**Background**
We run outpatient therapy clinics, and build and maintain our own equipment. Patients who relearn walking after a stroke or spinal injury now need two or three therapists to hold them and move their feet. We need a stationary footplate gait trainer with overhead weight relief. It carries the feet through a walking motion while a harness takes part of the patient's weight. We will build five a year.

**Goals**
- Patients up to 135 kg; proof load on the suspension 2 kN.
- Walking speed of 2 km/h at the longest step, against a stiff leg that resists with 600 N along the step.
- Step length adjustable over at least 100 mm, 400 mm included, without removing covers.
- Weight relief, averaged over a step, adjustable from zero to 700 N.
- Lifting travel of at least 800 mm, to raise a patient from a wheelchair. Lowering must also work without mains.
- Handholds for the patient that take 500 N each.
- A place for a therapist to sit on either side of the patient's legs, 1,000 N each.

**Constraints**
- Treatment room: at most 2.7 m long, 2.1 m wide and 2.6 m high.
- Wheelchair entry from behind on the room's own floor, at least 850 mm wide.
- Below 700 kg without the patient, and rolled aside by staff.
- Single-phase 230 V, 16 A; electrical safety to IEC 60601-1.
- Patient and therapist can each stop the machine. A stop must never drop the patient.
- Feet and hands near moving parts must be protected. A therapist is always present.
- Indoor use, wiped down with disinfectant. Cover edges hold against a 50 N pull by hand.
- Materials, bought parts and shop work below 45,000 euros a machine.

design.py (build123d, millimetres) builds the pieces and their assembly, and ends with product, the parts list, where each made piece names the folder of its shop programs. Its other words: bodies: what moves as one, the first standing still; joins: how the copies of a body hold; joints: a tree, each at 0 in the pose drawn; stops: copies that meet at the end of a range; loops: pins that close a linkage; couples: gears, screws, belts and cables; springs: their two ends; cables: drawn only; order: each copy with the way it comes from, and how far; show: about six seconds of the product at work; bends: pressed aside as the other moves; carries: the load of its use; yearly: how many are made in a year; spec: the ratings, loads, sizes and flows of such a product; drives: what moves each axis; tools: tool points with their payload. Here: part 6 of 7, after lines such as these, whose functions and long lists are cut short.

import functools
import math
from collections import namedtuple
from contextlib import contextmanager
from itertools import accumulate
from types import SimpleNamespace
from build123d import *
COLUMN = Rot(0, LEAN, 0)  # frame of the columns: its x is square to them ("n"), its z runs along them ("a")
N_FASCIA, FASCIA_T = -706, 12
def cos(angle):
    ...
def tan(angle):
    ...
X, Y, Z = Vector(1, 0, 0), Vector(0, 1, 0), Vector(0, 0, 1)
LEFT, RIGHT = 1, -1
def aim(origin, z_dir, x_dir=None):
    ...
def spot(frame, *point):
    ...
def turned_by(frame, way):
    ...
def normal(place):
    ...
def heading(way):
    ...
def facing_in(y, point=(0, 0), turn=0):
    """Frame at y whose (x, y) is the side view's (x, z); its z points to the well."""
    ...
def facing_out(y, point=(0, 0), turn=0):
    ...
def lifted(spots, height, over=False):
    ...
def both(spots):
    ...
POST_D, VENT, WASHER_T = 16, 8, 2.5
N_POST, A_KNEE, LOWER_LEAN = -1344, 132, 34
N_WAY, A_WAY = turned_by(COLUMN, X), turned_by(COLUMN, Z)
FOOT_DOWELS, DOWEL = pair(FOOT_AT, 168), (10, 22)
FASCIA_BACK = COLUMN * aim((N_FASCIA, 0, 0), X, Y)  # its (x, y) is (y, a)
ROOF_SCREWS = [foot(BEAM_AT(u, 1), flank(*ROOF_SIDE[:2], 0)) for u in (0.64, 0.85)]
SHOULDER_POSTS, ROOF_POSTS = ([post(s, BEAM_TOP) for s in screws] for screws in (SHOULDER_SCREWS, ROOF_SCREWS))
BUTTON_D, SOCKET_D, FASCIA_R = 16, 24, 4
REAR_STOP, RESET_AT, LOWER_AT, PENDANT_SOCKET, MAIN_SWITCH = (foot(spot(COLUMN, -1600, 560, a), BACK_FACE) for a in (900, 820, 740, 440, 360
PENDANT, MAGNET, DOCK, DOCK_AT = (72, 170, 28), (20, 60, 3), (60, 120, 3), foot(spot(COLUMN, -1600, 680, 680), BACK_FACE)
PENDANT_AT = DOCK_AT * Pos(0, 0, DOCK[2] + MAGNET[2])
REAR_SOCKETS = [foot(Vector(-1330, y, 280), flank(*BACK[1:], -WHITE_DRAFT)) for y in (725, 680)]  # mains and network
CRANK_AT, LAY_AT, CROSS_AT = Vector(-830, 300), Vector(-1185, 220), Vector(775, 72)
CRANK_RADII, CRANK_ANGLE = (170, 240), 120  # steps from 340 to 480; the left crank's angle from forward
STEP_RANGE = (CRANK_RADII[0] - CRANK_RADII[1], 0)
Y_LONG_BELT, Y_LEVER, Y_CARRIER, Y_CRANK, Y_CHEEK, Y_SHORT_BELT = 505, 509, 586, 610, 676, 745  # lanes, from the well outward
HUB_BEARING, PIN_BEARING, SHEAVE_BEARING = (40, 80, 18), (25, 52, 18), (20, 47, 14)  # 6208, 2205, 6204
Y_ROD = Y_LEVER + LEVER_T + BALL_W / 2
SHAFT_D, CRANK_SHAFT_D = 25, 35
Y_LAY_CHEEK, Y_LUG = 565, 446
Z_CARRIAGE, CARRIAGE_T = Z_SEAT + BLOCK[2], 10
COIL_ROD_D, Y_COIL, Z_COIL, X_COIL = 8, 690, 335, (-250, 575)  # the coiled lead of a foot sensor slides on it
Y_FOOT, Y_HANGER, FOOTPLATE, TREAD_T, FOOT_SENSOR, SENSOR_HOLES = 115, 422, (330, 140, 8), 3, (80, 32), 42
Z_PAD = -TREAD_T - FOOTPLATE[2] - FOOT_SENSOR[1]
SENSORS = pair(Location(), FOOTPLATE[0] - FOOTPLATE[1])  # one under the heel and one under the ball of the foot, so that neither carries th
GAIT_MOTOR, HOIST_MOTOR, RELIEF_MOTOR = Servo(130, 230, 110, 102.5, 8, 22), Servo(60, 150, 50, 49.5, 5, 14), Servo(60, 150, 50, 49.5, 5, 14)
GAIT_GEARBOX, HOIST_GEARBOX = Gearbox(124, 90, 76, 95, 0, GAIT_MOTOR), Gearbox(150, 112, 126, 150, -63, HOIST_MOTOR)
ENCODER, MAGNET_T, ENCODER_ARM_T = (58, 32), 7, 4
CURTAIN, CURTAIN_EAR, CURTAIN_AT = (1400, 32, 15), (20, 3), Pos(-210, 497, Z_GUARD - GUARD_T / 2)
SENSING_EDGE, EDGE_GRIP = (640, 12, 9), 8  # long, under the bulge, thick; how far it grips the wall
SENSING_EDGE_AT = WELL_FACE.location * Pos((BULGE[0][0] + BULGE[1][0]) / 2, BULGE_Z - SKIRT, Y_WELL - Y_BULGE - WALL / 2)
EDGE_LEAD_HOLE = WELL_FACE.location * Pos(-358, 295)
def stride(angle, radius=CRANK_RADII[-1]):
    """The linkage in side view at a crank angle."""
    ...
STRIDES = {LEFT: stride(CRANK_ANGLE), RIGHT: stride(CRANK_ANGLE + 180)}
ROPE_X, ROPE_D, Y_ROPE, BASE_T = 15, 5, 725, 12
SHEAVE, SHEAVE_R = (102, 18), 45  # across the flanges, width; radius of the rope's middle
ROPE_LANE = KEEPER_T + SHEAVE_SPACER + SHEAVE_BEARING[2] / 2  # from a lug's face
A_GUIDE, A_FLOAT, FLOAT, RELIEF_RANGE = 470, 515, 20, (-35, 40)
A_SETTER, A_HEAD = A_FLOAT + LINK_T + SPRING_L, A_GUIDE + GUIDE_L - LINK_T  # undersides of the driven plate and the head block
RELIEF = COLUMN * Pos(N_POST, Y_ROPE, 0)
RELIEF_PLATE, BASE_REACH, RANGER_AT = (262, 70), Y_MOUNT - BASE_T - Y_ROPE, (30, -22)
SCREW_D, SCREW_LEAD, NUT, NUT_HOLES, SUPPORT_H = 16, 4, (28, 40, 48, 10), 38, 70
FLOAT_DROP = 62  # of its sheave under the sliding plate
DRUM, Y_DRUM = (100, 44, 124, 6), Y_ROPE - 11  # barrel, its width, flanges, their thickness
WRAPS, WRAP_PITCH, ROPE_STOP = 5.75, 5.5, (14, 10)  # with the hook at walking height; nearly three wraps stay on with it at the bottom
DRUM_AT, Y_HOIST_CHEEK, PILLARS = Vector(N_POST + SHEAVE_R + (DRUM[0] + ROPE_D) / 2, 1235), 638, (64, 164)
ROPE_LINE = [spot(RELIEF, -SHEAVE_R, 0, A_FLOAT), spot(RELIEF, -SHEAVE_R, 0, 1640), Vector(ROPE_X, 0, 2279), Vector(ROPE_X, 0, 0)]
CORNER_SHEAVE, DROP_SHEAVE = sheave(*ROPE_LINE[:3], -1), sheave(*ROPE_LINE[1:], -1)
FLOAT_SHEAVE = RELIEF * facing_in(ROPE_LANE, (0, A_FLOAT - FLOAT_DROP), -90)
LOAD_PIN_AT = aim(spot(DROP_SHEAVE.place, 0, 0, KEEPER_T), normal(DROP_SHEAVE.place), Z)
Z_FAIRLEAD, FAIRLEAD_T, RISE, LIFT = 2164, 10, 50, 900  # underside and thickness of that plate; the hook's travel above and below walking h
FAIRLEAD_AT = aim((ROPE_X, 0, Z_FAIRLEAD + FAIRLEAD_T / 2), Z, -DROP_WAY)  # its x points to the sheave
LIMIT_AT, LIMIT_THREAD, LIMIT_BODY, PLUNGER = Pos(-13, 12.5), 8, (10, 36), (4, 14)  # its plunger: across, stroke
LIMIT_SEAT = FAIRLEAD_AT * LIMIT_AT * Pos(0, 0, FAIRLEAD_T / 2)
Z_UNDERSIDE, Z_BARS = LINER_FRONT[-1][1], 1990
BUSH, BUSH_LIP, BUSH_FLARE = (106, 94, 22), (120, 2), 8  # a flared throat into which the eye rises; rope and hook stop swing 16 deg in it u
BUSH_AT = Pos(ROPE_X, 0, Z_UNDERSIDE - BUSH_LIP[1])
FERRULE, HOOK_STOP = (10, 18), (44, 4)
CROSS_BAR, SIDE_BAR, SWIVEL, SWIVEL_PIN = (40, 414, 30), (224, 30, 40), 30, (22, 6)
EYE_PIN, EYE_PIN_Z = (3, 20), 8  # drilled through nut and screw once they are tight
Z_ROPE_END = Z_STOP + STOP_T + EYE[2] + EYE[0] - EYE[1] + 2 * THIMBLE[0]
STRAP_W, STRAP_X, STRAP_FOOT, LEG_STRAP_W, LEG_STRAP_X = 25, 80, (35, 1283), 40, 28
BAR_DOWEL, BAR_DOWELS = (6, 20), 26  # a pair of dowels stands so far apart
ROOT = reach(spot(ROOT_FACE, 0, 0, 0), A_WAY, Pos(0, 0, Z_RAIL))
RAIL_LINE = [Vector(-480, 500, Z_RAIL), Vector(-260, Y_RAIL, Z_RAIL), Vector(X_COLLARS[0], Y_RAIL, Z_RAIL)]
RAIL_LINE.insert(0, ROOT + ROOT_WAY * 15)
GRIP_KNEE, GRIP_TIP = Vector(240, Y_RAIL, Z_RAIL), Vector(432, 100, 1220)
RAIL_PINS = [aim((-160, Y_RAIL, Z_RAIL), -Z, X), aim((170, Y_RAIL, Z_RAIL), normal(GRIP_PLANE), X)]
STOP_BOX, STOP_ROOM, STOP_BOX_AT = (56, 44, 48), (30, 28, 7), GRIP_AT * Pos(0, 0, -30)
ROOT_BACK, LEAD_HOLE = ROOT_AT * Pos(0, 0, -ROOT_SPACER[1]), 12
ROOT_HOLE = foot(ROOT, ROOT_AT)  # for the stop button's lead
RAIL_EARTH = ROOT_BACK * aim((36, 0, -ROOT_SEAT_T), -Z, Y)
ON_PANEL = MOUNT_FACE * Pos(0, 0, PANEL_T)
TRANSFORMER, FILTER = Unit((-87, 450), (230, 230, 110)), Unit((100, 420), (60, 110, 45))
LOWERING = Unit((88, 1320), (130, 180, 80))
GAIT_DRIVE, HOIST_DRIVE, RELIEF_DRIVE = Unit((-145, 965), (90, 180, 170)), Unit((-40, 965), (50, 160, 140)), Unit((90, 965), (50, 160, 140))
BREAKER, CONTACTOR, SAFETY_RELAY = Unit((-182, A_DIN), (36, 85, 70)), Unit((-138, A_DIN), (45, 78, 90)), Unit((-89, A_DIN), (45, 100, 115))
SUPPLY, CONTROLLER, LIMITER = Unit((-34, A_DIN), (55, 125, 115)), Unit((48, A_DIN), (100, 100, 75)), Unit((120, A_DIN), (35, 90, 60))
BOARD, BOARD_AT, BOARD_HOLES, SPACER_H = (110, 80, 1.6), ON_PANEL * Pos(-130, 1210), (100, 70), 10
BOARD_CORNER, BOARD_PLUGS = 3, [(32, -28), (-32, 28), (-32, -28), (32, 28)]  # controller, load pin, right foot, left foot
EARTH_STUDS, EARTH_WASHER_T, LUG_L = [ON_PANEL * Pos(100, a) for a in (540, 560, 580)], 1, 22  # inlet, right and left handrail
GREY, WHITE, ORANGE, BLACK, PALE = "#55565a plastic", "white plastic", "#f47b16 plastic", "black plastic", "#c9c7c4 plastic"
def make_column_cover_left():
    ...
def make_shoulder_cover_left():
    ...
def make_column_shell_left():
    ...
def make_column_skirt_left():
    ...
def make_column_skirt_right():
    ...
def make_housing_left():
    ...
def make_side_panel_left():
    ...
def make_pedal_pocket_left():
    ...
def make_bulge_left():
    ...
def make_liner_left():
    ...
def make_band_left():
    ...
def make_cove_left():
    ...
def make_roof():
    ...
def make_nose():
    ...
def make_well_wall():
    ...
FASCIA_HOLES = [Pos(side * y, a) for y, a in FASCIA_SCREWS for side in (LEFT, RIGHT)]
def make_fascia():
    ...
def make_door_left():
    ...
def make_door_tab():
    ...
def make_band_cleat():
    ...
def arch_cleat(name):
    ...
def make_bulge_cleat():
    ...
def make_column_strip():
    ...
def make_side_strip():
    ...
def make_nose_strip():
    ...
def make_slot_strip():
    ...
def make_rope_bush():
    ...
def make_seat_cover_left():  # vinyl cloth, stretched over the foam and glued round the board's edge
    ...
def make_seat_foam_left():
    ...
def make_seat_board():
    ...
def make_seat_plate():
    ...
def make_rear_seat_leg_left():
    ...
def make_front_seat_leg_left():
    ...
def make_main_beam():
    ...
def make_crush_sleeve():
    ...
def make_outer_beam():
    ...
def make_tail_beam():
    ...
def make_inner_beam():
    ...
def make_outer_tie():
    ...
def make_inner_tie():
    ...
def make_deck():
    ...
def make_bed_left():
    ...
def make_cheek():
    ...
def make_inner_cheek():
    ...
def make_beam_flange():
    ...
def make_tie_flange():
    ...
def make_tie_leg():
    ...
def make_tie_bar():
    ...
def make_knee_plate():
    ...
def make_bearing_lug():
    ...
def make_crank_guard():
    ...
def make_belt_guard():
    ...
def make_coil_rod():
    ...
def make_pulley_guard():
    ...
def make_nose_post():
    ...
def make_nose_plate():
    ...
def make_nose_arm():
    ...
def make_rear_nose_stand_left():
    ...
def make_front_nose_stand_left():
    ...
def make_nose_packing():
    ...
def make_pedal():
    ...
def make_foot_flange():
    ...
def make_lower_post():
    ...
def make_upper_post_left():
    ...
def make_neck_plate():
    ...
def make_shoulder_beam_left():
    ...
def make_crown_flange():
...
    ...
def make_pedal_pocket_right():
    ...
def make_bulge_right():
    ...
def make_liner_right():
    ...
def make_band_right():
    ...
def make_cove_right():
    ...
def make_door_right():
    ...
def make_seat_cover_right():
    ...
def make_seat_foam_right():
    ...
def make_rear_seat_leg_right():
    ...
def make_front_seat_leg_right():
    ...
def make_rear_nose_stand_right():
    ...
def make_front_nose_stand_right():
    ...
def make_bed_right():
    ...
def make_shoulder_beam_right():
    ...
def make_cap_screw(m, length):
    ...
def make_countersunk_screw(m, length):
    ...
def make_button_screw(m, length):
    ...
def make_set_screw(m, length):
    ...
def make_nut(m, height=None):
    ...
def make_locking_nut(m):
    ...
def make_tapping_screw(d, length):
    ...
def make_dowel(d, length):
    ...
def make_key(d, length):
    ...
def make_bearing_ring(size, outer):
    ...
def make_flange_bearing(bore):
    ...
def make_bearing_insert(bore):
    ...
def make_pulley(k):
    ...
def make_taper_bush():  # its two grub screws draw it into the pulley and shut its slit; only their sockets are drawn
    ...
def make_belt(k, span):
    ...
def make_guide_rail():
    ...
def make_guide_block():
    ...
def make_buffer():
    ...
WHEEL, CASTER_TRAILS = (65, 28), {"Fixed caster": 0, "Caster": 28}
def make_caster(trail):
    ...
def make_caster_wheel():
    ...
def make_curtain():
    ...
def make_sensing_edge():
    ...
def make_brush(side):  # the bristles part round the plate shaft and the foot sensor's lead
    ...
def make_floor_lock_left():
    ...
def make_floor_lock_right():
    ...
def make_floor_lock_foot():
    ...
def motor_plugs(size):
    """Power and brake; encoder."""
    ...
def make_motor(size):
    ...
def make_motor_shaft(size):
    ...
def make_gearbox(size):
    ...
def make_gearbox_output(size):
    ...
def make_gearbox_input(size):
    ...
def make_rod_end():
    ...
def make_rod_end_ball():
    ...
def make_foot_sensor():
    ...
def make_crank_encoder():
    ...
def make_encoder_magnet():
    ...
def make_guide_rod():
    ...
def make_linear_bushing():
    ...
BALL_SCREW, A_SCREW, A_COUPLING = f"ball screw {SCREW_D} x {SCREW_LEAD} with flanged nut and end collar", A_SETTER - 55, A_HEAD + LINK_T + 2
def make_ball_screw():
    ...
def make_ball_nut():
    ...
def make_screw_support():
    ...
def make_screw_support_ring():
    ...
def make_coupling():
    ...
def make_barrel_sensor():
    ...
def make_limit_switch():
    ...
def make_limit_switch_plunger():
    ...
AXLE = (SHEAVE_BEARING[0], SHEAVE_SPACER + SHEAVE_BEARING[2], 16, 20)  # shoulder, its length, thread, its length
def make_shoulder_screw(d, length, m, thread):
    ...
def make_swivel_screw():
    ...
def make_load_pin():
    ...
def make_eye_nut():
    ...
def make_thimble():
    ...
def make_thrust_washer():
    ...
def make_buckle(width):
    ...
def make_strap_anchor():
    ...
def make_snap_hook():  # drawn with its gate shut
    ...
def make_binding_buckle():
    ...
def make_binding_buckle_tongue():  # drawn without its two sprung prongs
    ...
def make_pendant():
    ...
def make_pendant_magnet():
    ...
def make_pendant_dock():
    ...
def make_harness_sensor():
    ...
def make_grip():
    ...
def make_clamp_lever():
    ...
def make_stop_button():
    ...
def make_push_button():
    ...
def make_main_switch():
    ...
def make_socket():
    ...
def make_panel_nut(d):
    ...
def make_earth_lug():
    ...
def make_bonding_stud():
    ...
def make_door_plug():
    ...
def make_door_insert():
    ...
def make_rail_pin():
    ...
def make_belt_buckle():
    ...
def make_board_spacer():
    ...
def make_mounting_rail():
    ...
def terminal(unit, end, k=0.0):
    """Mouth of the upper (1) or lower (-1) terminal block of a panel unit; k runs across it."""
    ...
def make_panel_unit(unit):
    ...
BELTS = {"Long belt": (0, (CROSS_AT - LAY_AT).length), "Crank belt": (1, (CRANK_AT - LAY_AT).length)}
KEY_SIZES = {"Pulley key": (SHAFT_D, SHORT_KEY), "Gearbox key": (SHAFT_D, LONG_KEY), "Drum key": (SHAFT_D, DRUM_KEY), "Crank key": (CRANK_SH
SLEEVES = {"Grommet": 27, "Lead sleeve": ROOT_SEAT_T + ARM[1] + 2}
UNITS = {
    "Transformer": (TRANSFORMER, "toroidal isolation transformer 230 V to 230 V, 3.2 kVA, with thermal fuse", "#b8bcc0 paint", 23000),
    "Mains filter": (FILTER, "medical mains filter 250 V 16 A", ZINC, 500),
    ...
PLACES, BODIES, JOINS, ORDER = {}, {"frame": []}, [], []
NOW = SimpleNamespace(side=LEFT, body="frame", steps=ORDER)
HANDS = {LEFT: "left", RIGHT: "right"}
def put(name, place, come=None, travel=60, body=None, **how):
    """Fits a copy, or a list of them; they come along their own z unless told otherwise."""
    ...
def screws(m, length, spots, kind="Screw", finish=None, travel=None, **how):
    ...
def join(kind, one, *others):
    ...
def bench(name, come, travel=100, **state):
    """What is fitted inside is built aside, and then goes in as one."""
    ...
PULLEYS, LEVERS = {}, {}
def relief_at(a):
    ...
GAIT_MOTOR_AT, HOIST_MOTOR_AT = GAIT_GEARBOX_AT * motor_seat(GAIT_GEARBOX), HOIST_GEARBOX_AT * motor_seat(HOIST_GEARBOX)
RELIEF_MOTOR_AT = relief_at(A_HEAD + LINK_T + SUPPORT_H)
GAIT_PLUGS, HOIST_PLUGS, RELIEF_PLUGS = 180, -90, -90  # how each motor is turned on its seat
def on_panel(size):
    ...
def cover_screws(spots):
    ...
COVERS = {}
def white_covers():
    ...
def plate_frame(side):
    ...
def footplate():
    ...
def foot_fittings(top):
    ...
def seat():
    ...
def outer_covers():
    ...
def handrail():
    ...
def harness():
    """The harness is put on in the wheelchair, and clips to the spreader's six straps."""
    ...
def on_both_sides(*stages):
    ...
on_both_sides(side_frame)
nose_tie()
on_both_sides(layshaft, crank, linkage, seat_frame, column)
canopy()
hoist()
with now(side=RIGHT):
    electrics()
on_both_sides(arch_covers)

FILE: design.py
on_both_sides(white_covers)
PLATE_TOPS = {}
on_both_sides(lambda: PLATE_TOPS.update({NOW.side: footplate()[1]}))
on_both_sides(lambda: foot_fittings(PLATE_TOPS[NOW.side]), seat)
with bench("nose", Z, 200):
    COVERS["nose"] = put("Nose", Location())
    join("glue", COVERS["nose"], put("Well wall", Location(), -X, 100))
on_both_sides(outer_covers, handrail)
put("Roof", Location())
cover_screws(both(ROOF_SCREWS))
put("Fascia", FASCIA_BACK * Pos(0, 0, FASCIA_T / 2))
FASCIA_SEATS = [FASCIA_BACK * s * Pos(0, 0, FASCIA_T) for s in FASCIA_HOLES]
put("Fascia washer", FASCIA_SEATS, travel=10)
screws(6, 25, lifted(FASCIA_SEATS, 1.6), "Button screw", "blackened steel")
join("glue", put("Rope bush", BUSH_AT, -Z, BUSH[2] + 5), COVERS["left liner"], COVERS["right liner"])
harness()


def point(vector, side=LEFT):
    return [round(v, 4) + 0.0 for v in (vector.X, vector.Y * side, vector.Z)]


def hinge(name, on, place, side=LEFT, **more):
    axis = normal(place)
    return {"name": name, "type": "hinge", "on": on, "moves": name, "at": point(place.position, side), "axis": point(Y if abs(axis.Y) > 0.999 else axis), **more}


def slide(name, on, place, axis, ends, side=LEFT, **more):
    return {"name": name, "type": "slide", "on": on, "moves": name, "at": point(place.position, side), "axis": point(axis), "range": list(ends), **more}


JOINTS, LOOPS, COUPLES = [], [], []
ROPE_FEED = round(math.pi * (DRUM[0] + ROPE_D) / 360, 4)  # mm a degree of the drum
PINS_SET = {f"{name} crank pin": 0 for name in HANDS.values()}  # the cranks turn only with both pins clamped, here at the longest step
CYCLE = [stride(angle, radius) for angle in range(360) for radius in CRANK_RADII]
for k, (side, name) in enumerate(HANDS.items()):
    pose = STRIDES[side]
    rooms = lambda value: [math.floor(min(map(value, CYCLE)) - value(pose)), math.ceil(max(map(value, CYCLE)) - value(pose))]
    parked = {"right crank": pose.angle - 180, f"{HANDS[-side]} crank pin": 0}  # this crank points back, along the slot in its door
    JOINTS += [
        hinge(f"{name} crank", "frame", facing_out(Y_CHEEK, CRANK_AT), side, after=PINS_SET),
        slide(f"{name} crank pin", f"{name} crank", facing_out(Y_CRANK, pose.pin), turned_by(facing_in(0, turn=pose.angle), X), STEP_RANGE, side, holds_by=[f"Pin nut-{k + 1}", f"Crank-{k + 1}"], after=parked),
        hinge(f"{name} layshaft", "frame", facing_out(Y_CHEEK, LAY_AT), side),
        slide(f"{name} carriage", "frame", facing_out(Y_CARRIER, (pose.slide.X, Z_CARRIAGE - 20)), X, rooms(lambda p: p.slide.X), side),
        hinge(f"{name} carrier", f"{name} carriage", facing_out(Y_CARRIER, pose.slide), side, range=rooms(lambda p: -p.tilt)),
        hinge(f"{name} plate", f"{name} carrier", facing_out(Y_CARRIER, pose.hub), side, range=rooms(lambda p: p.tilt - p.pitch)),
        hinge(f"{name} rod", f"{name} plate", facing_out(Y_ROD, pose.tip), side, range=rooms(lambda p: p.pitch - heading(p.tip - p.back))),
    ]
    LOOPS += [{"between": [f"{name} {body}", f"{name} crank pin"], "at": point(facing_out(y, at).position, side), "axis": point(Y)} for body, y, at in (("carrier", Y_CARRIER, pose.pin), ("rod", Y_ROD, pose.back))]
JOINTS += [
    hinge("cross shaft", "frame", facing_out(Y_LUG + 20, CROSS_AT)),
    hinge("gait rotor", "frame", GAIT_MOTOR_AT, RIGHT),
    hinge("drum", "frame", COLUMN * facing_out(Y_ROPE, DRUM_AT), range=[-math.floor(LIFT / ROPE_FEED), math.floor(RISE / ROPE_FEED)]),
    hinge("hoist rotor", "frame", HOIST_MOTOR_AT),
    {"name": "hoist", "type": "cord", "on": "frame", "moves": "hook", "at": point(FAIRLEAD_AT.position), "axis": [0, 0, -1], "range": [-RISE, LIFT]},
    {**hinge("harness", "hook", Pos(ROPE_X, 0, Z_BARS), range=[-SWIVEL, SWIVEL], holds_by="hand"), "name": "swivel"},
    {**slide("driven plate", "frame", relief_at(A_SETTER), A_WAY, RELIEF_RANGE), "name": "relief"},
    hinge("ball screw", "frame", relief_at(A_COUPLING - 10)),
    slide("float", "frame", relief_at(A_FLOAT), A_WAY, (-FLOAT, FLOAT), holds_by="load"),
    slide("limit plunger", "frame", LIMIT_SEAT, Z, (0, PLUNGER[1]), holds_by="load"),
    hinge("float sheave", "float", FLOAT_SHEAVE * Pos(0, 0, ROPE_LANE)),
    hinge("corner sheave", "frame", CORNER_SHEAVE.place * Pos(0, 0, ROPE_LANE)),
    hinge("drop sheave", "frame", DROP_SHEAVE.place * Pos(0, 0, ROPE_LANE)),
]
for follows, drive, one, other, belt in (
    ("right layshaft", "right crank", "right outer", "right crank", "Crank belt-2"),
    ("cross shaft", "right layshaft", "right cross", "right inner", "Long belt-2"),
    ("left layshaft", "cross shaft", "left inner", "left cross", "Long belt-1"),
    ("left crank", "left layshaft", "left crank", "left outer", "Crank belt-1"),
):
    COUPLES.append({"follows": follows, "drive": drive, "between": [PULLEYS[one], PULLEYS[other]], "belt": belt})
COUPLES += [
    {"follows": "gait rotor", "drive": "right layshaft", "ratio": 25, "between": ["Gait gearbox input-1", "Gait gearbox output-1"], "unit": True},
    {"follows": "hoist rotor", "drive": "drum", "ratio": 200, "between": ["Hoist gearbox input-1", "Hoist gearbox output-1"], "unit": True},
    {"follows": "hoist", "drive": "drum", "ratio": -ROPE_FEED, "drum": "Drum-1"},
    {"follows": "ball screw", "drive": "relief", "ratio": -360 / SCREW_LEAD, "between": ["Ball screw-1", "Ball nut-1"], "unit": True},
]


def way_through(corners, radius):
    """(body, point, direction) along straights and bends; a corner is a point on the frame, or (body, point)."""
    bodies, points = zip(*(c if isinstance(c, tuple) else ("frame", c) for c in corners))
    ways = [(b - a).normalized() for a, b in zip(points, points[1:])]
    stops = [(bodies[0], points[0], ways[0])]
    for k in range(1, len(points) - 1):
        before, after = ways[k - 1 : k + 1]
        half = before.get_angle(after) / 2
        middle = [(bodies[k], points[k] + (after - before).normalized() * radius * (1 / cos(half) - 1), (before + after).normalized())] if radius == SHEAVE_R else []
        stops += [(bodies[k], points[k] - before * radius * tan(half), before), *middle, (bodies[k], points[k] + after * radius * tan(half), after)]
    stops.append((bodies[-1], points[-1], ways[-1]))
    return [s for s, onward in zip(stops, stops[1:]) if (s[1] - onward[1]).length > 0.5] + stops[-1:]


def cable(d, finish, stops, side=LEFT):
    return {"d": d, "finish": finish, "through": [[body, point(p, side), point(way, side)] for body, p, way in stops]}


def lead(kind, *runs, side=RIGHT):
    """An electric lead, given as if the panel were in the left column."""
    d, finish = kind
    CABLES.append(cable(d, finish, way_through([p for run in runs for p in run], 3.1 * d), side))


def far(run):
    """The same run in the other half of the machine."""
    return [(p[0], Vector(p[1].X, -p[1].Y, p[1].Z)) if isinstance(p, tuple) else Vector(p.X, -p.Y, p.Z) for p in run]


def in_column(*points):
    return [spot(COLUMN, *p) for p in points]


def over_panel(*points):
    return [spot(ON_PANEL, *p) for p in points]


def out_of(place, length=35):
    return [place.position, spot(place, 0, 0, length)]


def tap(size, end, k=0.0, level=None, length=35):
    """Out of a unit's terminal block, and up to a level over the panel."""
    mouth = terminal(size, end, k)
    x, y, _ = spot(mouth, 0, 0, length)
    return out_of(on_panel(size) * mouth, length) + ([spot(on_panel(size), x, y, level)] if level else [])


def into(*args, **more):
    return tap(*args, **more)[::-1]


def board_plug(k):
    return out_of(BOARD_AT * Pos(*BOARD_PLUGS[k], SPACER_H + BOARD[2] + 7), 53)[::-1]


def lane(k):
    along, up = 11 * (k // 2 - 2), 9 * (k % 2)
    return [p + Vector(along, -up, up) for p in LOOM]


def over_arch(k):
    """Lane k of the loom that joins the columns: the motors' leads lie at one edge, the screened load-cell leads at the other."""
    return far(lane(k)) + lane(k)[::-1]


def motor_lead(place, turn, size, k, length=35):
    return out_of(place * Rot(0, 0, turn) * motor_plugs(size)[k], length)


def foot_lead(side):
    frame, pose, name = plate_frame(side), STRIDES[side], HANDS[side]
    on_plate = [(f"{name} plate", spot(frame, *p)) for p in FOOT_LEAD]
    middle, end, z = (pose.hub + pose.slide) / 2, pose.slide.X, Z_COIL - COIL_ROD_D + 1.5
    on_links = [(f"{name} carrier", Vector(middle.X, Y_CARRIER, middle.Y + 66)), (f"{name} carriage", Vector(end - 20, Y_COIL, z - 28))]
    loop = [(f"{name} carriage", Vector(end + 60, Y_COIL, level)) for level in (z - 28, z)]
    return on_plate + on_links + loop + [Vector(X_COIL[0] + 60, Y_COIL, z), Vector(X_COIL[0] + 20, 718, z), Vector(-290, 725, 400), Vector(-880, 700, 470)] + in_column((RISER, 680, 330))


def curtain_lead():
    start = CURTAIN_AT * aim((-175, CURTAIN[1] / 2, -CURTAIN[2] / 2), Y)
    return out_of(start) + [Vector(-470, 715, start.position.Z), Vector(-470, 715, 450), Vector(-880, 712, 480)] + in_column((RISER, 670, 340))


def edge_lead():
    """Up the bulge's rear end, through the wall above the long belt, and under the housing's top over tie rod and carrier."""
    start = out_of(SENSING_EDGE_AT * aim((-SENSING_EDGE[0] / 2, -SENSING_EDGE[1] / 2, 0), -X), 14)
    inside = [spot(SENSING_EDGE_AT, -SENSING_EDGE[0] / 2 - 22, -6, -30), Vector(-358, 440, 195), spot(EDGE_LEAD_HOLE, 0, 0, 40), spot(EDGE_LEAD_HOLE, 0, 0, -16)]
    return start + inside + [Vector(-380, 502, 522), Vector(-380, 705, 530), Vector(-520, 705, 490), Vector(-880, 704, 490)] + in_column((RISER, 660, 350))


def encoder_lead():
    return out_of(ENCODER_ARM_AT * aim((ENCODER[0] / 2 + 15, 0, 18), X), 25) + [Vector(-850, 785, 520)]


def sensor_tail(name):
    return out_of(PLACES[name][0] * Pos(0, 0, 54), 22)


def spring_sensor_lead():
    """The sensor rides on the driven plate; from there to the frame its lead hangs in a loop that takes up the plate's travel."""
    tail, n, y, bottom = sensor_tail("Spring sensor"), N_POST + RANGER_AT[0], 665, A_SETTER - 50
    on_plate = tail + [Vector(tail[1].X, y, tail[1].Z)] + in_column((n, y, bottom))
    return [("driven plate", p) for p in on_plate] + in_column((-1425, y, bottom))


def grip_lead():
    past_pins = [spot(RAIL_PINS[1], x, 7, 0) for x in (25, -25)] + [spot(RAIL_PINS[0], x, -7, 0) for x in (40, -35)]
    inside = [spot(STOP_BOX_AT * STOP_BUTTON_AT, 0, 0, -30), STOP_BOX_AT.position, GRIP_KNEE, *past_pins, RAIL_LINE[2], RAIL_LINE[1], ROOT]
    return inside + [spot(ROOT_HOLE, 0, 0, -115)]


def lug_tail(place, length=30):
    return [spot(place, LUG_L + x, 0, EARTH_WASHER_T + 3) for x in (0, length)]


def panel_tail(place, length=40):
    return out_of(place * Pos(0, 0, -30) * Rot(180, 0, 0), length)


MAINS, MOTOR, SMALL_MOTOR, FEEDBACK = (9, "black rubber"), (10, ORANGE), (7, ORANGE), (6, "#3c7a48 plastic")
CONTROL, SIGNAL, EARTH = (5, GREY), (4, "black rubber"), (4, "#9ab520 plastic")
LOOM, RISER = in_column((-1420, 680, 1390), (-1420, 650, 1540)) + [Vector(-600, 560, 2087), Vector(-205, 165, 2203)], -1196
X_GLAND = SENSORS[1].position.X - FOOT_SENSOR[0] / 2 - 15
FOOT_LEAD = [(-X_GLAND, Y_FOOT + 2, Z_PAD + 8), (-18, Y_FOOT + 10, Z_PAD + 8), (-18, 176, Z_PAD + 8), (-15, 200, -105), (-15, 325, -173), (-15, 420, -173), (-15, 420, -60), (-33, 420, 0), (-33, 495, 0), (-56, 518, 0), (-56, 562, 0), (-30, 562, 62)]
Y_EXIT, ANCHOR_TURN = Y_DRUM + DRUM[1] / 2 - 5, 180 - 360 * WRAPS

DRUM_TURNS = [(ANCHOR_TURN + 22, Y_EXIT - WRAP_PITCH * WRAPS)] + [(180 - 45 * k, Y_EXIT - WRAP_PITCH * k / 8) for k in range(round(8 * WRAPS) - 1, -1, -1)]
WOUND = [("frame", spot(COLUMN * facing_in(Y_DRUM - DRUM_L / 2 + dy, DRUM_AT, ANCHOR_TURN), ROPE_ANCHOR.position.Y, 0, 0), Y) for dy in (-ROPE_STOP[1], DRUM[3] - 2)]
WOUND += [("frame", spot(COLUMN * facing_in(y, DRUM_AT, a), (DRUM[0] + ROPE_D) / 2, 0, 0), turned_by(COLUMN * facing_in(y, DRUM_AT, a), Y)) for a, y in DRUM_TURNS]
UNDER_FLOAT = [("float", spot(RELIEF, s * SHEAVE_R, 0, A_FLOAT - FLOAT_DROP - SHEAVE_R)) for s in (1, -1)]
ROPE_END = ("hook", Vector(ROPE_X, 0, Z_ROPE_END))
CABLES = [cable(ROPE_D, "#9a9ca0 plastic", WOUND + way_through([WOUND[-1][1], *UNDER_FLOAT, *ROPE_LINE[1:3], FAIRLEAD_AT.position], SHEAVE_R)[1:] + [(*ROPE_END, -Z)])]
# Leads are tied to the frame every 200, and unplug at the panel when the arch is split for moving; the ties are left out
# Mains and earth
lead(MAINS, panel_tail(REAR_SOCKETS[0]), [Vector(-1345, 700, 600)], panel_tail(MAIN_SWITCH, 45)[::-1])
lead(MAINS, panel_tail(MAIN_SWITCH, 32), into(BREAKER, -1, level=150))
lead(EARTH, panel_tail(REAR_SOCKETS[0], 25), [Vector(-1325, 745, 420)], over_panel((148, 270, 40), (148, 500, 20)), lug_tail(EARTH_STUDS[0], 26)[::-1])
lead(EARTH, lug_tail(EARTH_STUDS[1]), lug_tail(RAIL_EARTH, 60)[::-1])
lead(EARTH, far(lug_tail(RAIL_EARTH) + in_column((-1345, 535, 600), (-1345, 535, 1340))), over_arch(4), over_panel((0, 1190, 110), (152, 1130, 25), (152, 620, 25)), lug_tail(EARTH_STUDS[2])[::-1])
lead(MAINS, tap(BREAKER, 1, level=150), into(LIMITER, 1, level=150))
lead(MAINS, tap(LIMITER, -1), into(FILTER, 1))
lead(MAINS, tap(FILTER, -1, length=65), into(TRANSFORMER, -1, 0.2))
lead(MAINS, tap(TRANSFORMER, 1, -0.3, length=25), into(CONTACTOR, -1, -0.5, length=25))
lead(CONTROL, tap(TRANSFORMER, 1, 0.25, length=20), into(SUPPLY, -1, length=20))
lead(MAINS, tap(CONTACTOR, 1, -1), into(GAIT_DRIVE, -1, 0.9))
lead(SMALL_MOTOR, tap(CONTACTOR, 1, length=50), into(HOIST_DRIVE, -1, -0.6))
lead(SMALL_MOTOR, tap(CONTACTOR, 1, 1, length=55), over_panel((60, 795, 110)), into(RELIEF_DRIVE, -1, -0.6))
# 24 V, stop circuit and drive bus
lead(CONTROL, tap(SUPPLY, 1, 0.8, length=25), into(CONTROLLER, 1, -0.9))
lead(CONTROL, tap(SUPPLY, 1, -0.4, length=25), into(SAFETY_RELAY, 1, 0.8))
lead(CONTROL, tap(SUPPLY, 1), into(HOIST_DRIVE, -1, 0.6))
lead(CONTROL, tap(SUPPLY, 1, 0.4), over_panel((0, 830, 101), (0, 1150, 101)), into(LOWERING, -1, -0.8))
lead(CONTROL, tap(SAFETY_RELAY, -1, -1), into(CONTACTOR, -1, 0.6))
lead(CONTROL, tap(SAFETY_RELAY, -1, 0.3), into(CONTROLLER, -1, -0.9))
lead(CONTROL, tap(SAFETY_RELAY, 1, -1, length=60), into(GAIT_DRIVE, -1, 0.5, length=25))
lead(CONTROL, tap(SAFETY_RELAY, 1, 1, length=70), into(HOIST_DRIVE, -1, -1, length=22))
lead(CONTROL, tap(CONTROLLER, 1, 0.6), into(RELIEF_DRIVE, -1, 0.6))
lead(CONTROL, tap(RELIEF_DRIVE, 1, -1), into(HOIST_DRIVE, 1, 1))
lead(CONTROL, tap(HOIST_DRIVE, 1, -1), into(GAIT_DRIVE, 1, 0.8))
lead(CONTROL, tap(CONTROLLER, 1, 0.95), over_panel((140, 830, 61), (140, 1170, 61)), board_plug(0))
lead(CONTROL, panel_tail(REAR_SOCKETS[1]), [Vector(-1320, 715, 420)], over_panel((45, 290, 125)), into(CONTROLLER, -1, -0.4, 125))
# Controls
lead(CONTROL, out_of(PENDANT_AT * aim((0, PENDANT[1] / 2, PENDANT[2] / 2), Y), 120), out_of(PENDANT_SOCKET * Pos(0, 0, -12), 70)[::-1])
lead(CONTROL, panel_tail(PENDANT_SOCKET), into(CONTROLLER, -1, 0, 190))
lead(SIGNAL, panel_tail(RESET_AT), into(SAFETY_RELAY, 1, -0.6, 215, 26))
lead(SIGNAL, panel_tail(LOWER_AT), over_panel((0, 860, 230)), into(LOWERING, -1, -0.3, 200))
# Motors, brakes and their encoders
for k, kind in enumerate((MOTOR, FEEDBACK)):
    lead(kind, motor_lead(GAIT_MOTOR_AT, GAIT_PLUGS, GAIT_MOTOR, k, 60 - 25 * k), over_panel((-175 + 25 * k, 330, 200)), into(GAIT_DRIVE, -1, -0.8 + 0.6 * k, 225))
lead(SMALL_MOTOR, tap(HOIST_DRIVE, 1, -0.35), into(LOWERING, -1, 0.4))
for k, (kind, end) in enumerate(((SMALL_MOTOR, into(LOWERING, 1, -0.5, 125)), (FEEDBACK, into(HOIST_DRIVE, 1, 0.35, length=120)))):
    hoist_end = motor_lead(HOIST_MOTOR_AT, HOIST_PLUGS, HOIST_MOTOR, k, 24 + 10 * k) + in_column((-1195, 506 - 10 * k, 1345))
    lead(kind, far(hoist_end), over_arch(2 * k)[: 7 + k], end)
    relief_end = motor_lead(RELIEF_MOTOR_AT, RELIEF_PLUGS, RELIEF_MOTOR, k, 40 - 14 * k) + in_column((-1375, 637 + 14 * k, 1130))
    lead(kind, far(relief_end), over_arch(1 + 2 * k), into(RELIEF_DRIVE, 1, 0.8 * k, length=100))
# Sensors, light curtain and stop buttons
lead(CONTROL, encoder_lead(), over_panel((140, 330, 75)), into(CONTROLLER, -1, 0.8))
lead(CONTROL, far(encoder_lead() + in_column((RISER, 700, 330), (RISER + 30, 690, 1360))), over_arch(9), over_panel((55, 1200, 175), (55, 810, 175)), into(CONTROLLER, 1, -0.6, 175))
for k, start in enumerate((spring_sensor_lead(), sensor_tail("Slack switch") + in_column((-1446, 670, 400), (-1446, 670, 1100)))):
    lead(SIGNAL, far(start + in_column((-1400, 665, 1150))), over_arch(7 + k), over_panel((45, 1200, 190)), into(CONTROLLER, 1, -0.3 + 0.4 * k, 190))
lead(SIGNAL, far(out_of(LIMIT_SEAT * Pos(0, 0, LIMIT_BODY[1]), 18)), [Vector(-20, 95, 2220)], lane(11)[::-1], over_panel((-75, 1100, 185)), into(SAFETY_RELAY, 1, 0.25, 185, 52))
lead(SIGNAL, far(out_of(LOAD_PIN_AT * Pos(0, 0, AXLE[1] + 30), 25)), [Vector(-110, 60, 2215)], lane(13)[::-1], board_plug(1))
lead(SIGNAL, foot_lead(RIGHT), in_column((RISER, 680, 1190)), board_plug(2))
lead(SIGNAL, far(foot_lead(LEFT) + in_column((RISER + 36, 680, 1360))), over_arch(12), board_plug(3))
for side, name in HANDS.items():
    lead(SIGNAL, [(f"{name} plate", spot(plate_frame(side), x, Y_FOOT - 2.5, Z_PAD + 8)) for x in (X_GLAND, -X_GLAND)], side=side)  # from the toe cell to the heel cell
lead(SIGNAL, curtain_lead(), into(SAFETY_RELAY, -1, -0.4, 160, 28))
lead(SIGNAL, far(curtain_lead() + in_column((RISER + 30, 670, 1360))), over_arch(10), over_panel((-95, 1100, 195)), into(SAFETY_RELAY, 1, -0.25, 195, 58))
lead(SIGNAL, edge_lead(), into(SAFETY_RELAY, -1, 0, 170, 24))
lead(SIGNAL, far(edge_lead() + in_column((RISER + 30, 660, 1360))), over_arch(14), over_panel((-102, 1100, 205)), into(SAFETY_RELAY, 1, -0.8, 205, 64))
lead(SIGNAL, grip_lead(), into(SAFETY_RELAY, -1, 1, 200, 20))
lead(SIGNAL, panel_tail(REAR_STOP), into(SAFETY_RELAY, 1, 0, 200, 20))
lead(SIGNAL, far(grip_lead() + in_column((-1355, 520, 760), (-1355, 520, 1340))), over_arch(5), over_panel((-82, 1100, 200)), into(SAFETY_RELAY, 1, 0.5, 200, 45))
lead(SIGNAL, far(panel_tail(REAR_STOP)), over_arch(6), over_panel((-90, 1100, 210)), into(SAFETY_RELAY, 1, -0.5, 210, 32))

if __name__ == "__main__":

    def copies(name, piece):
        return [place * piece for place in PLACES[name]]

    assembly = Compound(
        children=[
            *copies("Column cover left", make_column_cover_left()),  # Column cover left
            *copies("Shoulder cover left", make_shoulder_cover_left()),  # Shoulder cover left
            *copies("Column shell left", make_column_shell_left()),  # Column shell left
            *copies("Column skirt left", make_column_skirt_left()),  # Column skirt left
            *copies("Column skirt right", make_column_skirt_right()),  # Column skirt right
            *copies("Housing left", make_housing_left()),  # Housing left
            *copies("Side panel left", make_side_panel_left()),  # Side panel left
            *copies("Pedal pocket left", make_pedal_pocket_left()),  # Pedal pocket left
            *copies("Pedal pocket right", make_pedal_pocket_right()),  # Pedal pocket right
            *copies("Bulge left", make_bulge_left()),  # Bulge left
            *copies("Liner left", make_liner_left()),  # Liner left
            *copies("Band left", make_band_left()),  # Band left
            *copies("Cove left", make_cove_left()),  # Cove left
            *copies("Roof", make_roof()),  # Roof
            *copies("Nose", make_nose()),  # Nose
            *copies("Well wall", make_well_wall()),  # Well wall
            *copies("Fascia", make_fascia()),  # Fascia
            *copies("Door left", make_door_left()),  # Door left
            *copies("Door tab", make_door_tab()),  # Door tab
            *copies("Band cleat", make_band_cleat()),  # Band cleat
            *copies("Neck cleat", arch_cleat("Neck cleat")),  # Neck cleat
            *copies("Shoulder cleat", arch_cleat("Shoulder cleat")),  # Shoulder cleat
            *copies("Arch cleat", arch_cleat("Arch cleat")),  # Arch cleat
            *copies("Crown cleat", arch_cleat("Crown cleat")),  # Crown cleat
            *copies("Bulge cleat", make_bulge_cleat()),  # Bulge cleat
            *copies("Column strip", make_column_strip()),  # Column strip
            *copies("Side strip", make_side_strip()),  # Side strip
            *copies("Nose strip", make_nose_strip()),  # Nose strip
            *copies("Slot strip", make_slot_strip()),  # Slot strip
            *copies("Rope bush", make_rope_bush()),  # Rope bush
            *copies("Seat cover left", make_seat_cover_left()),  # Seat cover left
            *copies("Seat foam left", make_seat_foam_left()),  # Seat foam left
            *copies("Seat board", make_seat_board()),  # Seat board
            *copies("Seat plate", make_seat_plate()),  # Seat plate
            *copies("Rear seat leg left", make_rear_seat_leg_left()),  # Rear seat leg left
            *copies("Front seat leg left", make_front_seat_leg_left()),  # Front seat leg left
            *copies("Main beam", make_main_beam()),  # Main beam
            *copies("Crush sleeve", make_crush_sleeve()),  # Crush sleeve
            *copies("Outer beam", make_outer_beam()),  # Outer beam
            *copies("Tail beam", make_tail_beam()),  # Tail beam
            *copies("Inner beam", make_inner_beam()),  # Inner beam
            *copies("Outer tie", make_outer_tie()),  # Outer tie
            *copies("Inner tie", make_inner_tie()),  # Inner tie
            *copies("Deck", make_deck()),  # Deck
            *copies("Bed left", make_bed_left()),  # Bed left
            *copies("Bed right", make_bed_right()),  # Bed right
            *copies("Cheek", make_cheek()),  # Cheek
            *copies("Inner cheek", make_inner_cheek()),  # Inner cheek
            *copies("Beam flange", make_beam_flange()),  # Beam flange
            *copies("Tie flange", make_tie_flange()),  # Tie flange
            *copies("Tie leg", make_tie_leg()),  # Tie leg
            *copies("Tie bar", make_tie_bar()),  # Tie bar
            *copies("Knee plate", make_knee_plate()),  # Knee plate
            *copies("Bearing lug", make_bearing_lug()),  # Bearing lug
            *copies("Crank guard", make_crank_guard()),  # Crank guard
            *copies("Belt guard", make_belt_guard()),  # Belt guard
            *copies("Coil rod", make_coil_rod()),  # Coil rod
            *copies("Pulley guard", make_pulley_guard()),  # Pulley guard
            *copies("Nose post", make_nose_post()),  # Nose post
            *copies("Nose plate", make_nose_plate()),  # Nose plate
            *copies("Nose arm", make_nose_arm()),  # Nose arm
            *copies("Rear nose stand left", make_rear_nose_stand_left()),  # Rear nose stand left
            *copies("Rear nose stand right", make_rear_nose_stand_right()),  # Rear nose stand right
            *copies("Front nose stand left", make_front_nose_stand_left()),  # Front nose stand left
            *copies("Front nose stand right", make_front_nose_stand_right()),  # Front nose stand right
            *copies("Nose packing", make_nose_packing()),  # Nose packing
            *copies("Well post", make_well_post()),  # Well post
            *copies("Pedal", make_pedal()),  # Pedal
            *copies("Foot flange", make_foot_flange()),  # Foot flange
            *copies("Lower post", make_lower_post()),  # Lower post
            *copies("Upper post left", make_upper_post_left()),  # Upper post left
            *copies("Neck plate", make_neck_plate()),  # Neck plate
            *copies("Shoulder beam left", make_shoulder_beam_left()),  # Shoulder beam left
            *copies("Crown flange", make_crown_flange()),  # Crown flange
            *copies("Canopy tie", make_canopy_tie()),  # Canopy tie
            *copies("Drop lug", make_drop_lug()),  # Drop lug
            *copies("Fairlead plate", make_fairlead_plate()),  # Fairlead plate
            *copies("Fairlead", make_fairlead()),  # Fairlead
            *copies("Boss plate", make_boss_plate()),  # Boss plate
            *copies("Sheave boss", make_sheave_boss()),  # Sheave boss
            *copies("Side post", make_side_post()),  # Side post
            *copies("Column post", make_column_post()),  # Column post
            *copies("Shell post", make_shell_post()),  # Shell post
            *copies("Skirt post", make_skirt_post()),  # Skirt post
            *copies("Rear shoulder post", make_rear_shoulder_post()),  # Rear shoulder post
            *copies("Front shoulder post", make_front_shoulder_post()),  # Front shoulder post
            *copies("Rear roof post", make_rear_roof_post()),  # Rear roof post
            *copies("Front roof post", make_front_roof_post()),  # Front roof post
            *copies("Rear liner post", make_rear_liner_post()),  # Rear liner post
            *copies("Front liner post", make_front_liner_post()),  # Front liner post
            *copies("Reach arm", make_reach_arm()),  # Reach arm
            *copies("Upper seam rail", make_upper_seam_rail()),  # Upper seam rail
            *copies("Lower seam rail", make_lower_seam_rail()),  # Lower seam rail
            *copies("Upper stay", make_upper_stay()),  # Upper stay
            *copies("Lower stay", make_lower_stay()),  # Lower stay
            *copies("Cross arm", make_cross_arm()),  # Cross arm
            *copies("Arm cap", make_arm_cap()),  # Arm cap
            *copies("Rail seat", make_rail_seat()),  # Rail seat
            *copies("Encoder arm", make_encoder_arm()),  # Encoder arm
            *copies("Layshaft", make_layshaft()),  # Layshaft
            *copies("Cross shaft", make_cross_shaft()),  # Cross shaft
            *copies("Crank shaft", make_crank_shaft()),  # Crank shaft
            *copies("Crank", make_crank()),  # Crank
            *copies("Crank pin", make_crank_pin()),  # Crank pin
            *copies("Pin spacer", make_pin_spacer()),  # Pin spacer
            *copies("Pin nut", make_pin_nut()),  # Pin nut
            *copies("Screw M10x70", make_cap_screw(10, 70)),  # Screw M10x70
            *copies("End washer", make_end_washer()),  # End washer
            *copies("Shim", make_shim()),  # Shim
            *copies("Carrier", make_carrier()),  # Carrier
            *copies("Hub", make_hub()),  # Hub
            *copies("Hub sleeve", make_hub_sleeve()),  # Hub sleeve
            *copies("Carriage pin", make_carriage_pin()),  # Carriage pin
            *copies("Carriage plate", make_carriage_plate()),  # Carriage plate
            *copies("Upright", make_upright()),  # Upright
            *copies("Plate shaft", make_plate_shaft()),  # Plate shaft
            *copies("Lever", make_lever()),  # Lever
            *copies("Tie rod", make_tie_rod()),  # Tie rod
            *copies("Hanger", make_hanger()),  # Hanger
            *copies("Sensor pad", make_sensor_pad()),  # Sensor pad
            *copies("Footplate", make_footplate()),  # Footplate
            *copies("Tread", make_tread()),  # Tread
            *copies("Heel cup", make_heel_cup()),  # Heel cup
            *copies("Binding", make_binding()),  # Binding
            *copies("Hoist base", make_hoist_base()),  # Hoist base
            *copies("Guide foot", make_guide_foot()),  # Guide foot
            *copies("Head block", make_head_block()),  # Head block
            *copies("Plate stop", make_plate_stop()),  # Plate stop
            *copies("Sliding plate", make_sliding_plate()),  # Sliding plate
            *copies("Driven plate", make_driven_plate()),  # Driven plate
            *copies("Float lug", make_float_lug()),  # Float lug
            *copies("Relief spring", make_relief_spring()),  # Relief spring
            *copies("Float buffer", make_float_buffer()),  # Float buffer
            *copies("Sheave", make_sheave()),  # Sheave
            *copies("Sheave spacer", make_sheave_spacer()),  # Sheave spacer
            *copies("Rope keeper", make_rope_keeper()),  # Rope keeper
            *copies("Drum", make_drum()),  # Drum
            *copies("Drum shaft", make_drum_shaft()),  # Drum shaft
            *copies("Pillar", make_pillar()),  # Pillar
            *copies("Hoist cheek", make_hoist_cheek()),  # Hoist cheek
            *copies("Cross bar", make_cross_bar()),  # Cross bar
            *copies("Side bar", make_side_bar()),  # Side bar
            *copies("Hook stop", make_hook_stop()),  # Hook stop
            *copies("Swivel stop", make_swivel_stop()),  # Swivel stop
            *copies("Hanging strap", make_hanging_strap()),  # Hanging strap
            *copies("Chest strap", make_chest_strap()),  # Chest strap
            *copies("Harness loop", make_harness_loop()),  # Harness loop
            *copies("Front strap", make_front_strap()),  # Front strap
            *copies("Shoulder strap", make_shoulder_strap()),  # Shoulder strap
            *copies("Leg strap", make_leg_strap()),  # Leg strap
            *copies("Yoke", make_yoke()),  # Yoke
            *copies("Torso belt", make_torso_belt()),  # Torso belt
            *copies("Thigh cuff", make_thigh_cuff()),  # Thigh cuff
            *copies("Belt pad", make_belt_pad()),  # Belt pad
            *copies("Cuff flap", make_cuff_flap()),  # Cuff flap
            *copies("Cuff strap", make_cuff_strap()),  # Cuff strap
            *copies("Handrail", make_handrail()),  # Handrail
            *copies("Grip tube", make_grip_tube()),  # Grip tube
            *copies("Inner rail", make_inner_rail()),  # Inner rail
            *copies("Rail stiffener", make_rail_stiffener()),  # Rail stiffener
            *copies("Rail sleeve", make_rail_sleeve()),  # Rail sleeve
            *copies("Root plate", make_root_plate()),  # Root plate
            *copies("Root spacer", make_root_spacer()),  # Root spacer
            *copies("Rail socket", make_rail_socket()),  # Rail socket
            *copies("Rail collar", make_rail_collar()),  # Rail collar
            *copies("Stop box", make_stop_box()),  # Stop box
            *copies("Stop box lid", make_stop_box_lid()),  # Stop box lid
            *copies("Upper post right", make_upper_post_right()),  # Upper post right
            *copies("Panel", make_panel()),  # Panel
            *copies("Sensor board", make_sensor_board()),  # Sensor board
            *copies("Column cover right", make_column_cover_right()),  # Column cover right
            *copies("Shoulder cover right", make_shoulder_cover_right()),  # Shoulder cover right
            *copies("Column shell right", make_column_shell_right()),  # Column shell right
            *copies("Housing right", make_housing_right()),  # Housing right
            *copies("Side panel right", make_side_panel_right()),  # Side panel right
            *copies("Bulge right", make_bulge_right()),  # Bulge right
            *copies("Liner right", make_liner_right()),  # Liner right
            *copies("Band right", make_band_right()),  # Band right
            *copies("Cove right", make_cove_right()),  # Cove right
            *copies("Door right", make_door_right()),  # Door right
            *copies("Seat cover right", make_seat_cover_right()),  # Seat cover right
            *copies("Seat foam right", make_seat_foam_right()),  # Seat foam right
            *copies("Rear seat leg right", make_rear_seat_leg_right()),  # Rear seat leg right
            *copies("Front seat leg right", make_front_seat_leg_right()),  # Front seat leg right
            *copies("Shoulder beam right", make_shoulder_beam_right()),  # Shoulder beam right
            *copies("Guide rail", make_guide_rail()),  # Guide rail
            *copies("Guide block", make_guide_block()),  # Guide block
            *copies("Buffer", make_buffer()),  # Buffer
            *copies("Caster", make_caster(CASTER_TRAILS["Caster"])),  # Caster
            *copies("Fixed caster", make_caster(CASTER_TRAILS["Fixed caster"])),  # Fixed caster
            *copies("Caster wheel", make_caster_wheel()),  # Caster wheel
            *copies("Fixed caster wheel", make_caster_wheel()),  # Fixed caster wheel
            *copies("Curtain emitter", make_curtain()),  # Curtain emitter
            *copies("Curtain receiver", make_curtain()),  # Curtain receiver
            *copies("Brush left", make_brush(LEFT)),  # Brush left
            *copies("Brush right", make_brush(RIGHT)),  # Brush right
            *copies("Floor lock left", make_floor_lock_left()),  # Floor lock left
            *copies("Floor lock right", make_floor_lock_right()),  # Floor lock right
            *copies("Floor lock foot", make_floor_lock_foot()),  # Floor lock foot
            *copies("Rod end", make_rod_end()),  # Rod end
            *copies("Rod end ball", make_rod_end_ball()),  # Rod end ball
            *copies("Foot sensor", make_foot_sensor()),  # Foot sensor
            *copies("Crank encoder", make_crank_encoder()),  # Crank encoder
            *copies("Encoder magnet", make_encoder_magnet()),  # Encoder magnet
            *copies("Guide rod", make_guide_rod()),  # Guide rod
            *copies("Linear bushing", make_linear_bushing()),  # Linear bushing
            *copies("Ball screw", make_ball_screw()),  # Ball screw
            *copies("Ball nut", make_ball_nut()),  # Ball nut
            *copies("Screw support", make_screw_support()),  # Screw support
            *copies("Screw support ring", make_screw_support_ring()),  # Screw support ring
            *copies("Coupling", make_coupling()),  # Coupling
            *copies("Load pin", make_load_pin()),  # Load pin
            *copies("Eye nut", make_eye_nut()),  # Eye nut
            *copies("Thimble", make_thimble()),  # Thimble
            *copies("Thrust washer", make_thrust_washer()),  # Thrust washer
            *copies("Buckle", make_buckle(LEG_STRAP_W)),  # Buckle
            *copies("Yoke buckle", make_buckle(20)),  # Yoke buckle
            *copies("Strap anchor", make_strap_anchor()),  # Strap anchor
            *copies("Snap hook", make_snap_hook()),  # Snap hook
            *copies("Pendant", make_pendant()),  # Pendant
            *copies("Pendant magnet", make_pendant_magnet()),  # Pendant magnet
            *copies("Pendant dock", make_pendant_dock()),  # Pendant dock
            *copies("Harness sensor", make_harness_sensor()),  # Harness sensor
            *copies("Grip", make_grip()),  # Grip
            *copies("Clamp lever", make_clamp_lever()),  # Clamp lever
            *copies("Earth lug", make_earth_lug()),  # Earth lug
            *copies("Bonding stud", make_bonding_stud()),  # Bonding stud
            *copies("Door insert", make_door_insert()),  # Door insert
            *copies("Door plug", make_door_plug()),  # Door plug
            *copies("Sensing edge", make_sensing_edge()),  # Sensing edge
            *copies("Rail pin", make_rail_pin()),  # Rail pin
            *copies("Belt buckle", make_belt_buckle()),  # Belt buckle
            *copies("Board spacer", make_board_spacer()),  # Board spacer
            *copies("Mounting rail", make_mounting_rail()),  # Mounting rail
            *copies("Gait motor", make_motor(GAIT_MOTOR)),  # Gait motor
            *copies("Gait motor shaft", make_motor_shaft(GAIT_MOTOR)),  # Gait motor shaft
            *copies("Hoist motor", make_motor(HOIST_MOTOR)),  # Hoist motor
            *copies("Hoist motor shaft", make_motor_shaft(HOIST_MOTOR)),  # Hoist motor shaft
            *copies("Relief motor", make_motor(RELIEF_MOTOR)),  # Relief motor
            *copies("Relief motor shaft", make_motor_shaft(RELIEF_MOTOR)),  # Relief motor shaft
            *copies("Gait gearbox", make_gearbox(GAIT_GEARBOX)),  # Gait gearbox
            *copies("Gait gearbox output", make_gearbox_output(GAIT_GEARBOX)),  # Gait gearbox output
            *copies("Gait gearbox input", make_gearbox_input(GAIT_GEARBOX)),  # Gait gearbox input
            *copies("Hoist gearbox", make_gearbox(HOIST_GEARBOX)),  # Hoist gearbox
            *copies("Hoist gearbox output", make_gearbox_output(HOIST_GEARBOX)),  # Hoist gearbox output
            *copies("Hoist gearbox input", make_gearbox_input(HOIST_GEARBOX)),  # Hoist gearbox input
            *copies("Flange bearing", make_flange_bearing(SHAFT_D)),  # Flange bearing
            *copies("Flange bearing insert", make_bearing_insert(SHAFT_D)),  # Flange bearing insert
            *copies("Crank bearing", make_flange_bearing(CRANK_SHAFT_D)),  # Crank bearing
            *copies("Crank bearing insert", make_bearing_insert(CRANK_SHAFT_D)),  # Crank bearing insert
            *copies("Hub bearing", make_bearing_ring(HUB_BEARING, True)),  # Hub bearing
            *copies("Hub bearing inner ring", make_bearing_ring(HUB_BEARING, False)),  # Hub bearing inner ring
            *copies("Pin bearing", make_bearing_ring(PIN_BEARING, True)),  # Pin bearing
            *copies("Pin bearing inner ring", make_bearing_ring(PIN_BEARING, False)),  # Pin bearing inner ring
            *copies("Sheave bearing", make_bearing_ring(SHEAVE_BEARING, True)),  # Sheave bearing
            *copies("Sheave bearing inner ring", make_bearing_ring(SHEAVE_BEARING, False)),  # Sheave bearing inner ring
            *copies("Long belt", make_belt(*BELTS["Long belt"])),  # Long belt
            *copies("Crank belt", make_belt(*BELTS["Crank belt"])),  # Crank belt
            *copies("Small pulley", make_pulley(0)),  # Small pulley
            *copies("Taper bush", make_taper_bush()),  # Taper bush
            *copies("Crank pulley", make_pulley(1)),  # Crank pulley
            *copies("Pulley key", make_key(*KEY_SIZES["Pulley key"])),  # Pulley key
            *copies("Gearbox key", make_key(*KEY_SIZES["Gearbox key"])),  # Gearbox key
            *copies("Drum key", make_key(*KEY_SIZES["Drum key"])),  # Drum key
            *copies("Crank key", make_key(*KEY_SIZES["Crank key"])),  # Crank key
            *copies("Lever key", make_key(*KEY_SIZES["Lever key"])),  # Lever key
            *copies("Sheave axle", make_shoulder_screw(*AXLE)),  # Sheave axle
            *copies("Swivel screw", make_swivel_screw()),  # Swivel screw
            *copies("Spring sensor", make_barrel_sensor()),  # Spring sensor
            *copies("Slack switch", make_barrel_sensor()),  # Slack switch
            *copies("Limit switch", make_limit_switch()),  # Limit switch
            *copies("Limit switch plunger", make_limit_switch_plunger()),  # Limit switch plunger
            *copies("Patient stop", make_stop_button()),  # Patient stop
            *copies("Therapist stop", make_stop_button()),  # Therapist stop
            *copies("Reset button", make_push_button()),  # Reset button
            *copies("Lowering button", make_push_button()),  # Lowering button
            *copies("Main switch", make_main_switch()),  # Main switch
            *copies("Pendant socket", make_socket()),  # Pendant socket
            *copies("Mains inlet", make_socket()),  # Mains inlet
            *copies("Network socket", make_socket()),  # Network socket
            *copies("Button nut", make_panel_nut(BUTTON_D)),  # Button nut
            *copies("Socket nut", make_panel_nut(SOCKET_D)),  # Socket nut
            *copies("Weld nut", make_nut(10)),  # Weld nut
            *copies("Lock nut", make_nut(10, 5)),  # Lock nut
            *copies("Sensor nut", make_nut(12, 6)),  # Sensor nut
            *copies("Bearing washer", washer_plate(24, 13, WASHER_T)),  # Bearing washer
            *copies("Binding washer", washer_plate(12, 4.3, 1)),  # Binding washer
            *copies("Binding buckle", make_binding_buckle()),  # Binding buckle
            *copies("Binding buckle tongue", make_binding_buckle_tongue()),  # Binding buckle tongue
            *copies("Button screw M4x16", make_button_screw(4, 16)),  # Button screw M4x16
            *copies("Crown washer", washer_plate(30, 10.5, WASHER_T)),  # Crown washer
            *copies("Eye pin", make_dowel(*EYE_PIN)),  # Eye pin
            *copies("Cover screw", make_tapping_screw(4.8, 22)),  # Cover screw
            *copies("Lid screw", make_tapping_screw(2.9, 9.5)),  # Lid screw

            *copies("Bar dowel", make_dowel(*BAR_DOWEL)),  # Bar dowel
            *copies("Rope stop", spacer(ROPE_STOP[0], ROPE_D, ROPE_STOP[1])),  # Rope stop
            *copies("Rope ferrule", spacer(FERRULE[0], ROPE_D, FERRULE[1])),  # Rope ferrule
            *copies("Grommet", washer_plate(LEAD_HOLE, 6, SLEEVES["Grommet"])),  # Grommet
            *copies("Lead sleeve", washer_plate(LEAD_HOLE, 6, SLEEVES["Lead sleeve"])),  # Lead sleeve
            *copies("Fascia washer", washer_plate(12, 6.4, 1.6)),  # Fascia washer
            *copies("Earth washer", washer_plate(10, 5.3, EARTH_WASHER_T)),  # Earth washer
            *copies("Foot dowel", make_dowel(*DOWEL)),  # Foot dowel
            *copies("Swivel pin", make_dowel(SWIVEL_PIN[1], 24)),  # Swivel pin
            *copies("Transformer", make_panel_unit(UNITS["Transformer"][0])),  # Transformer
            *copies("Mains filter", make_panel_unit(UNITS["Mains filter"][0])),  # Mains filter
            *copies("Gait drive", make_panel_unit(UNITS["Gait drive"][0])),  # Gait drive
            *copies("Hoist drive", make_panel_unit(UNITS["Hoist drive"][0])),  # Hoist drive
            *copies("Relief drive", make_panel_unit(UNITS["Relief drive"][0])),  # Relief drive
            *copies("Breaker", make_panel_unit(UNITS["Breaker"][0])),  # Breaker
            *copies("Contactor", make_panel_unit(UNITS["Contactor"][0])),  # Contactor
            *copies("Safety relay", make_panel_unit(UNITS["Safety relay"][0])),  # Safety relay
            *copies("Power supply", make_panel_unit(UNITS["Power supply"][0])),  # Power supply
            *copies("Controller", make_panel_unit(UNITS["Controller"][0])),  # Controller
            *copies("Inrush limiter", make_panel_unit(UNITS["Inrush limiter"][0])),  # Inrush limiter
            *copies("Lowering unit", make_panel_unit(UNITS["Lowering unit"][0])),  # Lowering unit
            *copies("Screw M8x16", make_cap_screw(8, 16)),  # Screw M8x16
            *copies("Screw M8x20", make_cap_screw(8, 20)),  # Screw M8x20
            *copies("Screw M6x20", make_cap_screw(6, 20)),  # Screw M6x20
            *copies("Screw M10x25", make_cap_screw(10, 25)),  # Screw M10x25
            *copies("Screw M12x50", make_cap_screw(12, 50)),  # Screw M12x50
            *copies("Locking nut M12", make_locking_nut(12)),  # Locking nut M12
            *copies("Set screw M6x6", make_set_screw(6, 6)),  # Set screw M6x6
            *copies("Set screw M8x20", make_set_screw(8, 20)),  # Set screw M8x20
            *copies("Screw M12x30", make_cap_screw(12, 30)),  # Screw M12x30
            *copies("Screw M12x65", make_cap_screw(12, 65)),  # Screw M12x65
            *copies("Set screw M8x8", make_set_screw(8, 8)),  # Set screw M8x8
            *copies("Countersunk screw M6x16", make_countersunk_screw(6, 16)),  # Countersunk screw M6x16
            *copies("Screw M12x25", make_cap_screw(12, 25)),  # Screw M12x25
            *copies("Screw M10x35", make_cap_screw(10, 35)),  # Screw M10x35
            *copies("Screw M5x8", make_cap_screw(5, 8)),  # Screw M5x8
            *copies("Screw M10x130", make_cap_screw(10, 130)),  # Screw M10x130
            *copies("Screw M8x25", make_cap_screw(8, 25)),  # Screw M8x25
            *copies("Screw M4x12", make_cap_screw(4, 12)),  # Screw M4x12
            *copies("Countersunk screw M10x40", make_countersunk_screw(10, 40)),  # Countersunk screw M10x40
            *copies("Screw M5x30", make_cap_screw(5, 30)),  # Screw M5x30
            *copies("Screw M5x25", make_cap_screw(5, 25)),  # Screw M5x25
            *copies("Screw M5x20", make_cap_screw(5, 20)),  # Screw M5x20
            *copies("Set screw M5x8", make_set_screw(5, 8)),  # Set screw M5x8
            *copies("Screw M8x35", make_cap_screw(8, 35)),  # Screw M8x35
            *copies("Set screw M6x14", make_set_screw(6, 14)),  # Set screw M6x14
            *copies("Set screw M8x30", make_set_screw(8, 30)),  # Set screw M8x30
            *copies("Screw M10x90", make_cap_screw(10, 90)),  # Screw M10x90
            *copies("Locking nut M10", make_locking_nut(10)),  # Locking nut M10
            *copies("Screw M5x10", make_cap_screw(5, 10)),  # Screw M5x10
            *copies("Screw M3x6", make_cap_screw(3, 6)),  # Screw M3x6
            *copies("Screw M10x80", make_cap_screw(10, 80)),  # Screw M10x80
            *copies("Countersunk screw M4x12", make_countersunk_screw(4, 12)),  # Countersunk screw M4x12
            *copies("Countersunk screw M4x10", make_countersunk_screw(4, 10)),  # Countersunk screw M4x10
            *copies("Button screw M4x12", make_button_screw(4, 12)),  # Button screw M4x12
            *copies("Screw M10x40", make_cap_screw(10, 40)),  # Screw M10x40
            *copies("Locking nut M6", make_locking_nut(6)),  # Locking nut M6
            *copies("Button screw M6x25", make_button_screw(6, 25)),  # Button screw M6x25
            *copies("Button screw M10x50", make_button_screw(10, 50)),  # Button screw M10x50
            *copies("Button screw M8x16", make_button_screw(8, 16)),  # Button screw M8x16
            *copies("Screw M6x16", make_cap_screw(6, 16)),  # Screw M6x16
            *copies("Set screw M6x20", make_set_screw(6, 20)),  # Set screw M6x20
            *copies("Locking nut M4", make_locking_nut(4)),  # Locking nut M4
            *copies("Locking nut M16", make_locking_nut(16)),  # Locking nut M16
        ]
    )

product = {
    "name": "Footplate gait trainer with overhead weight relief",
    "yearly": 5,
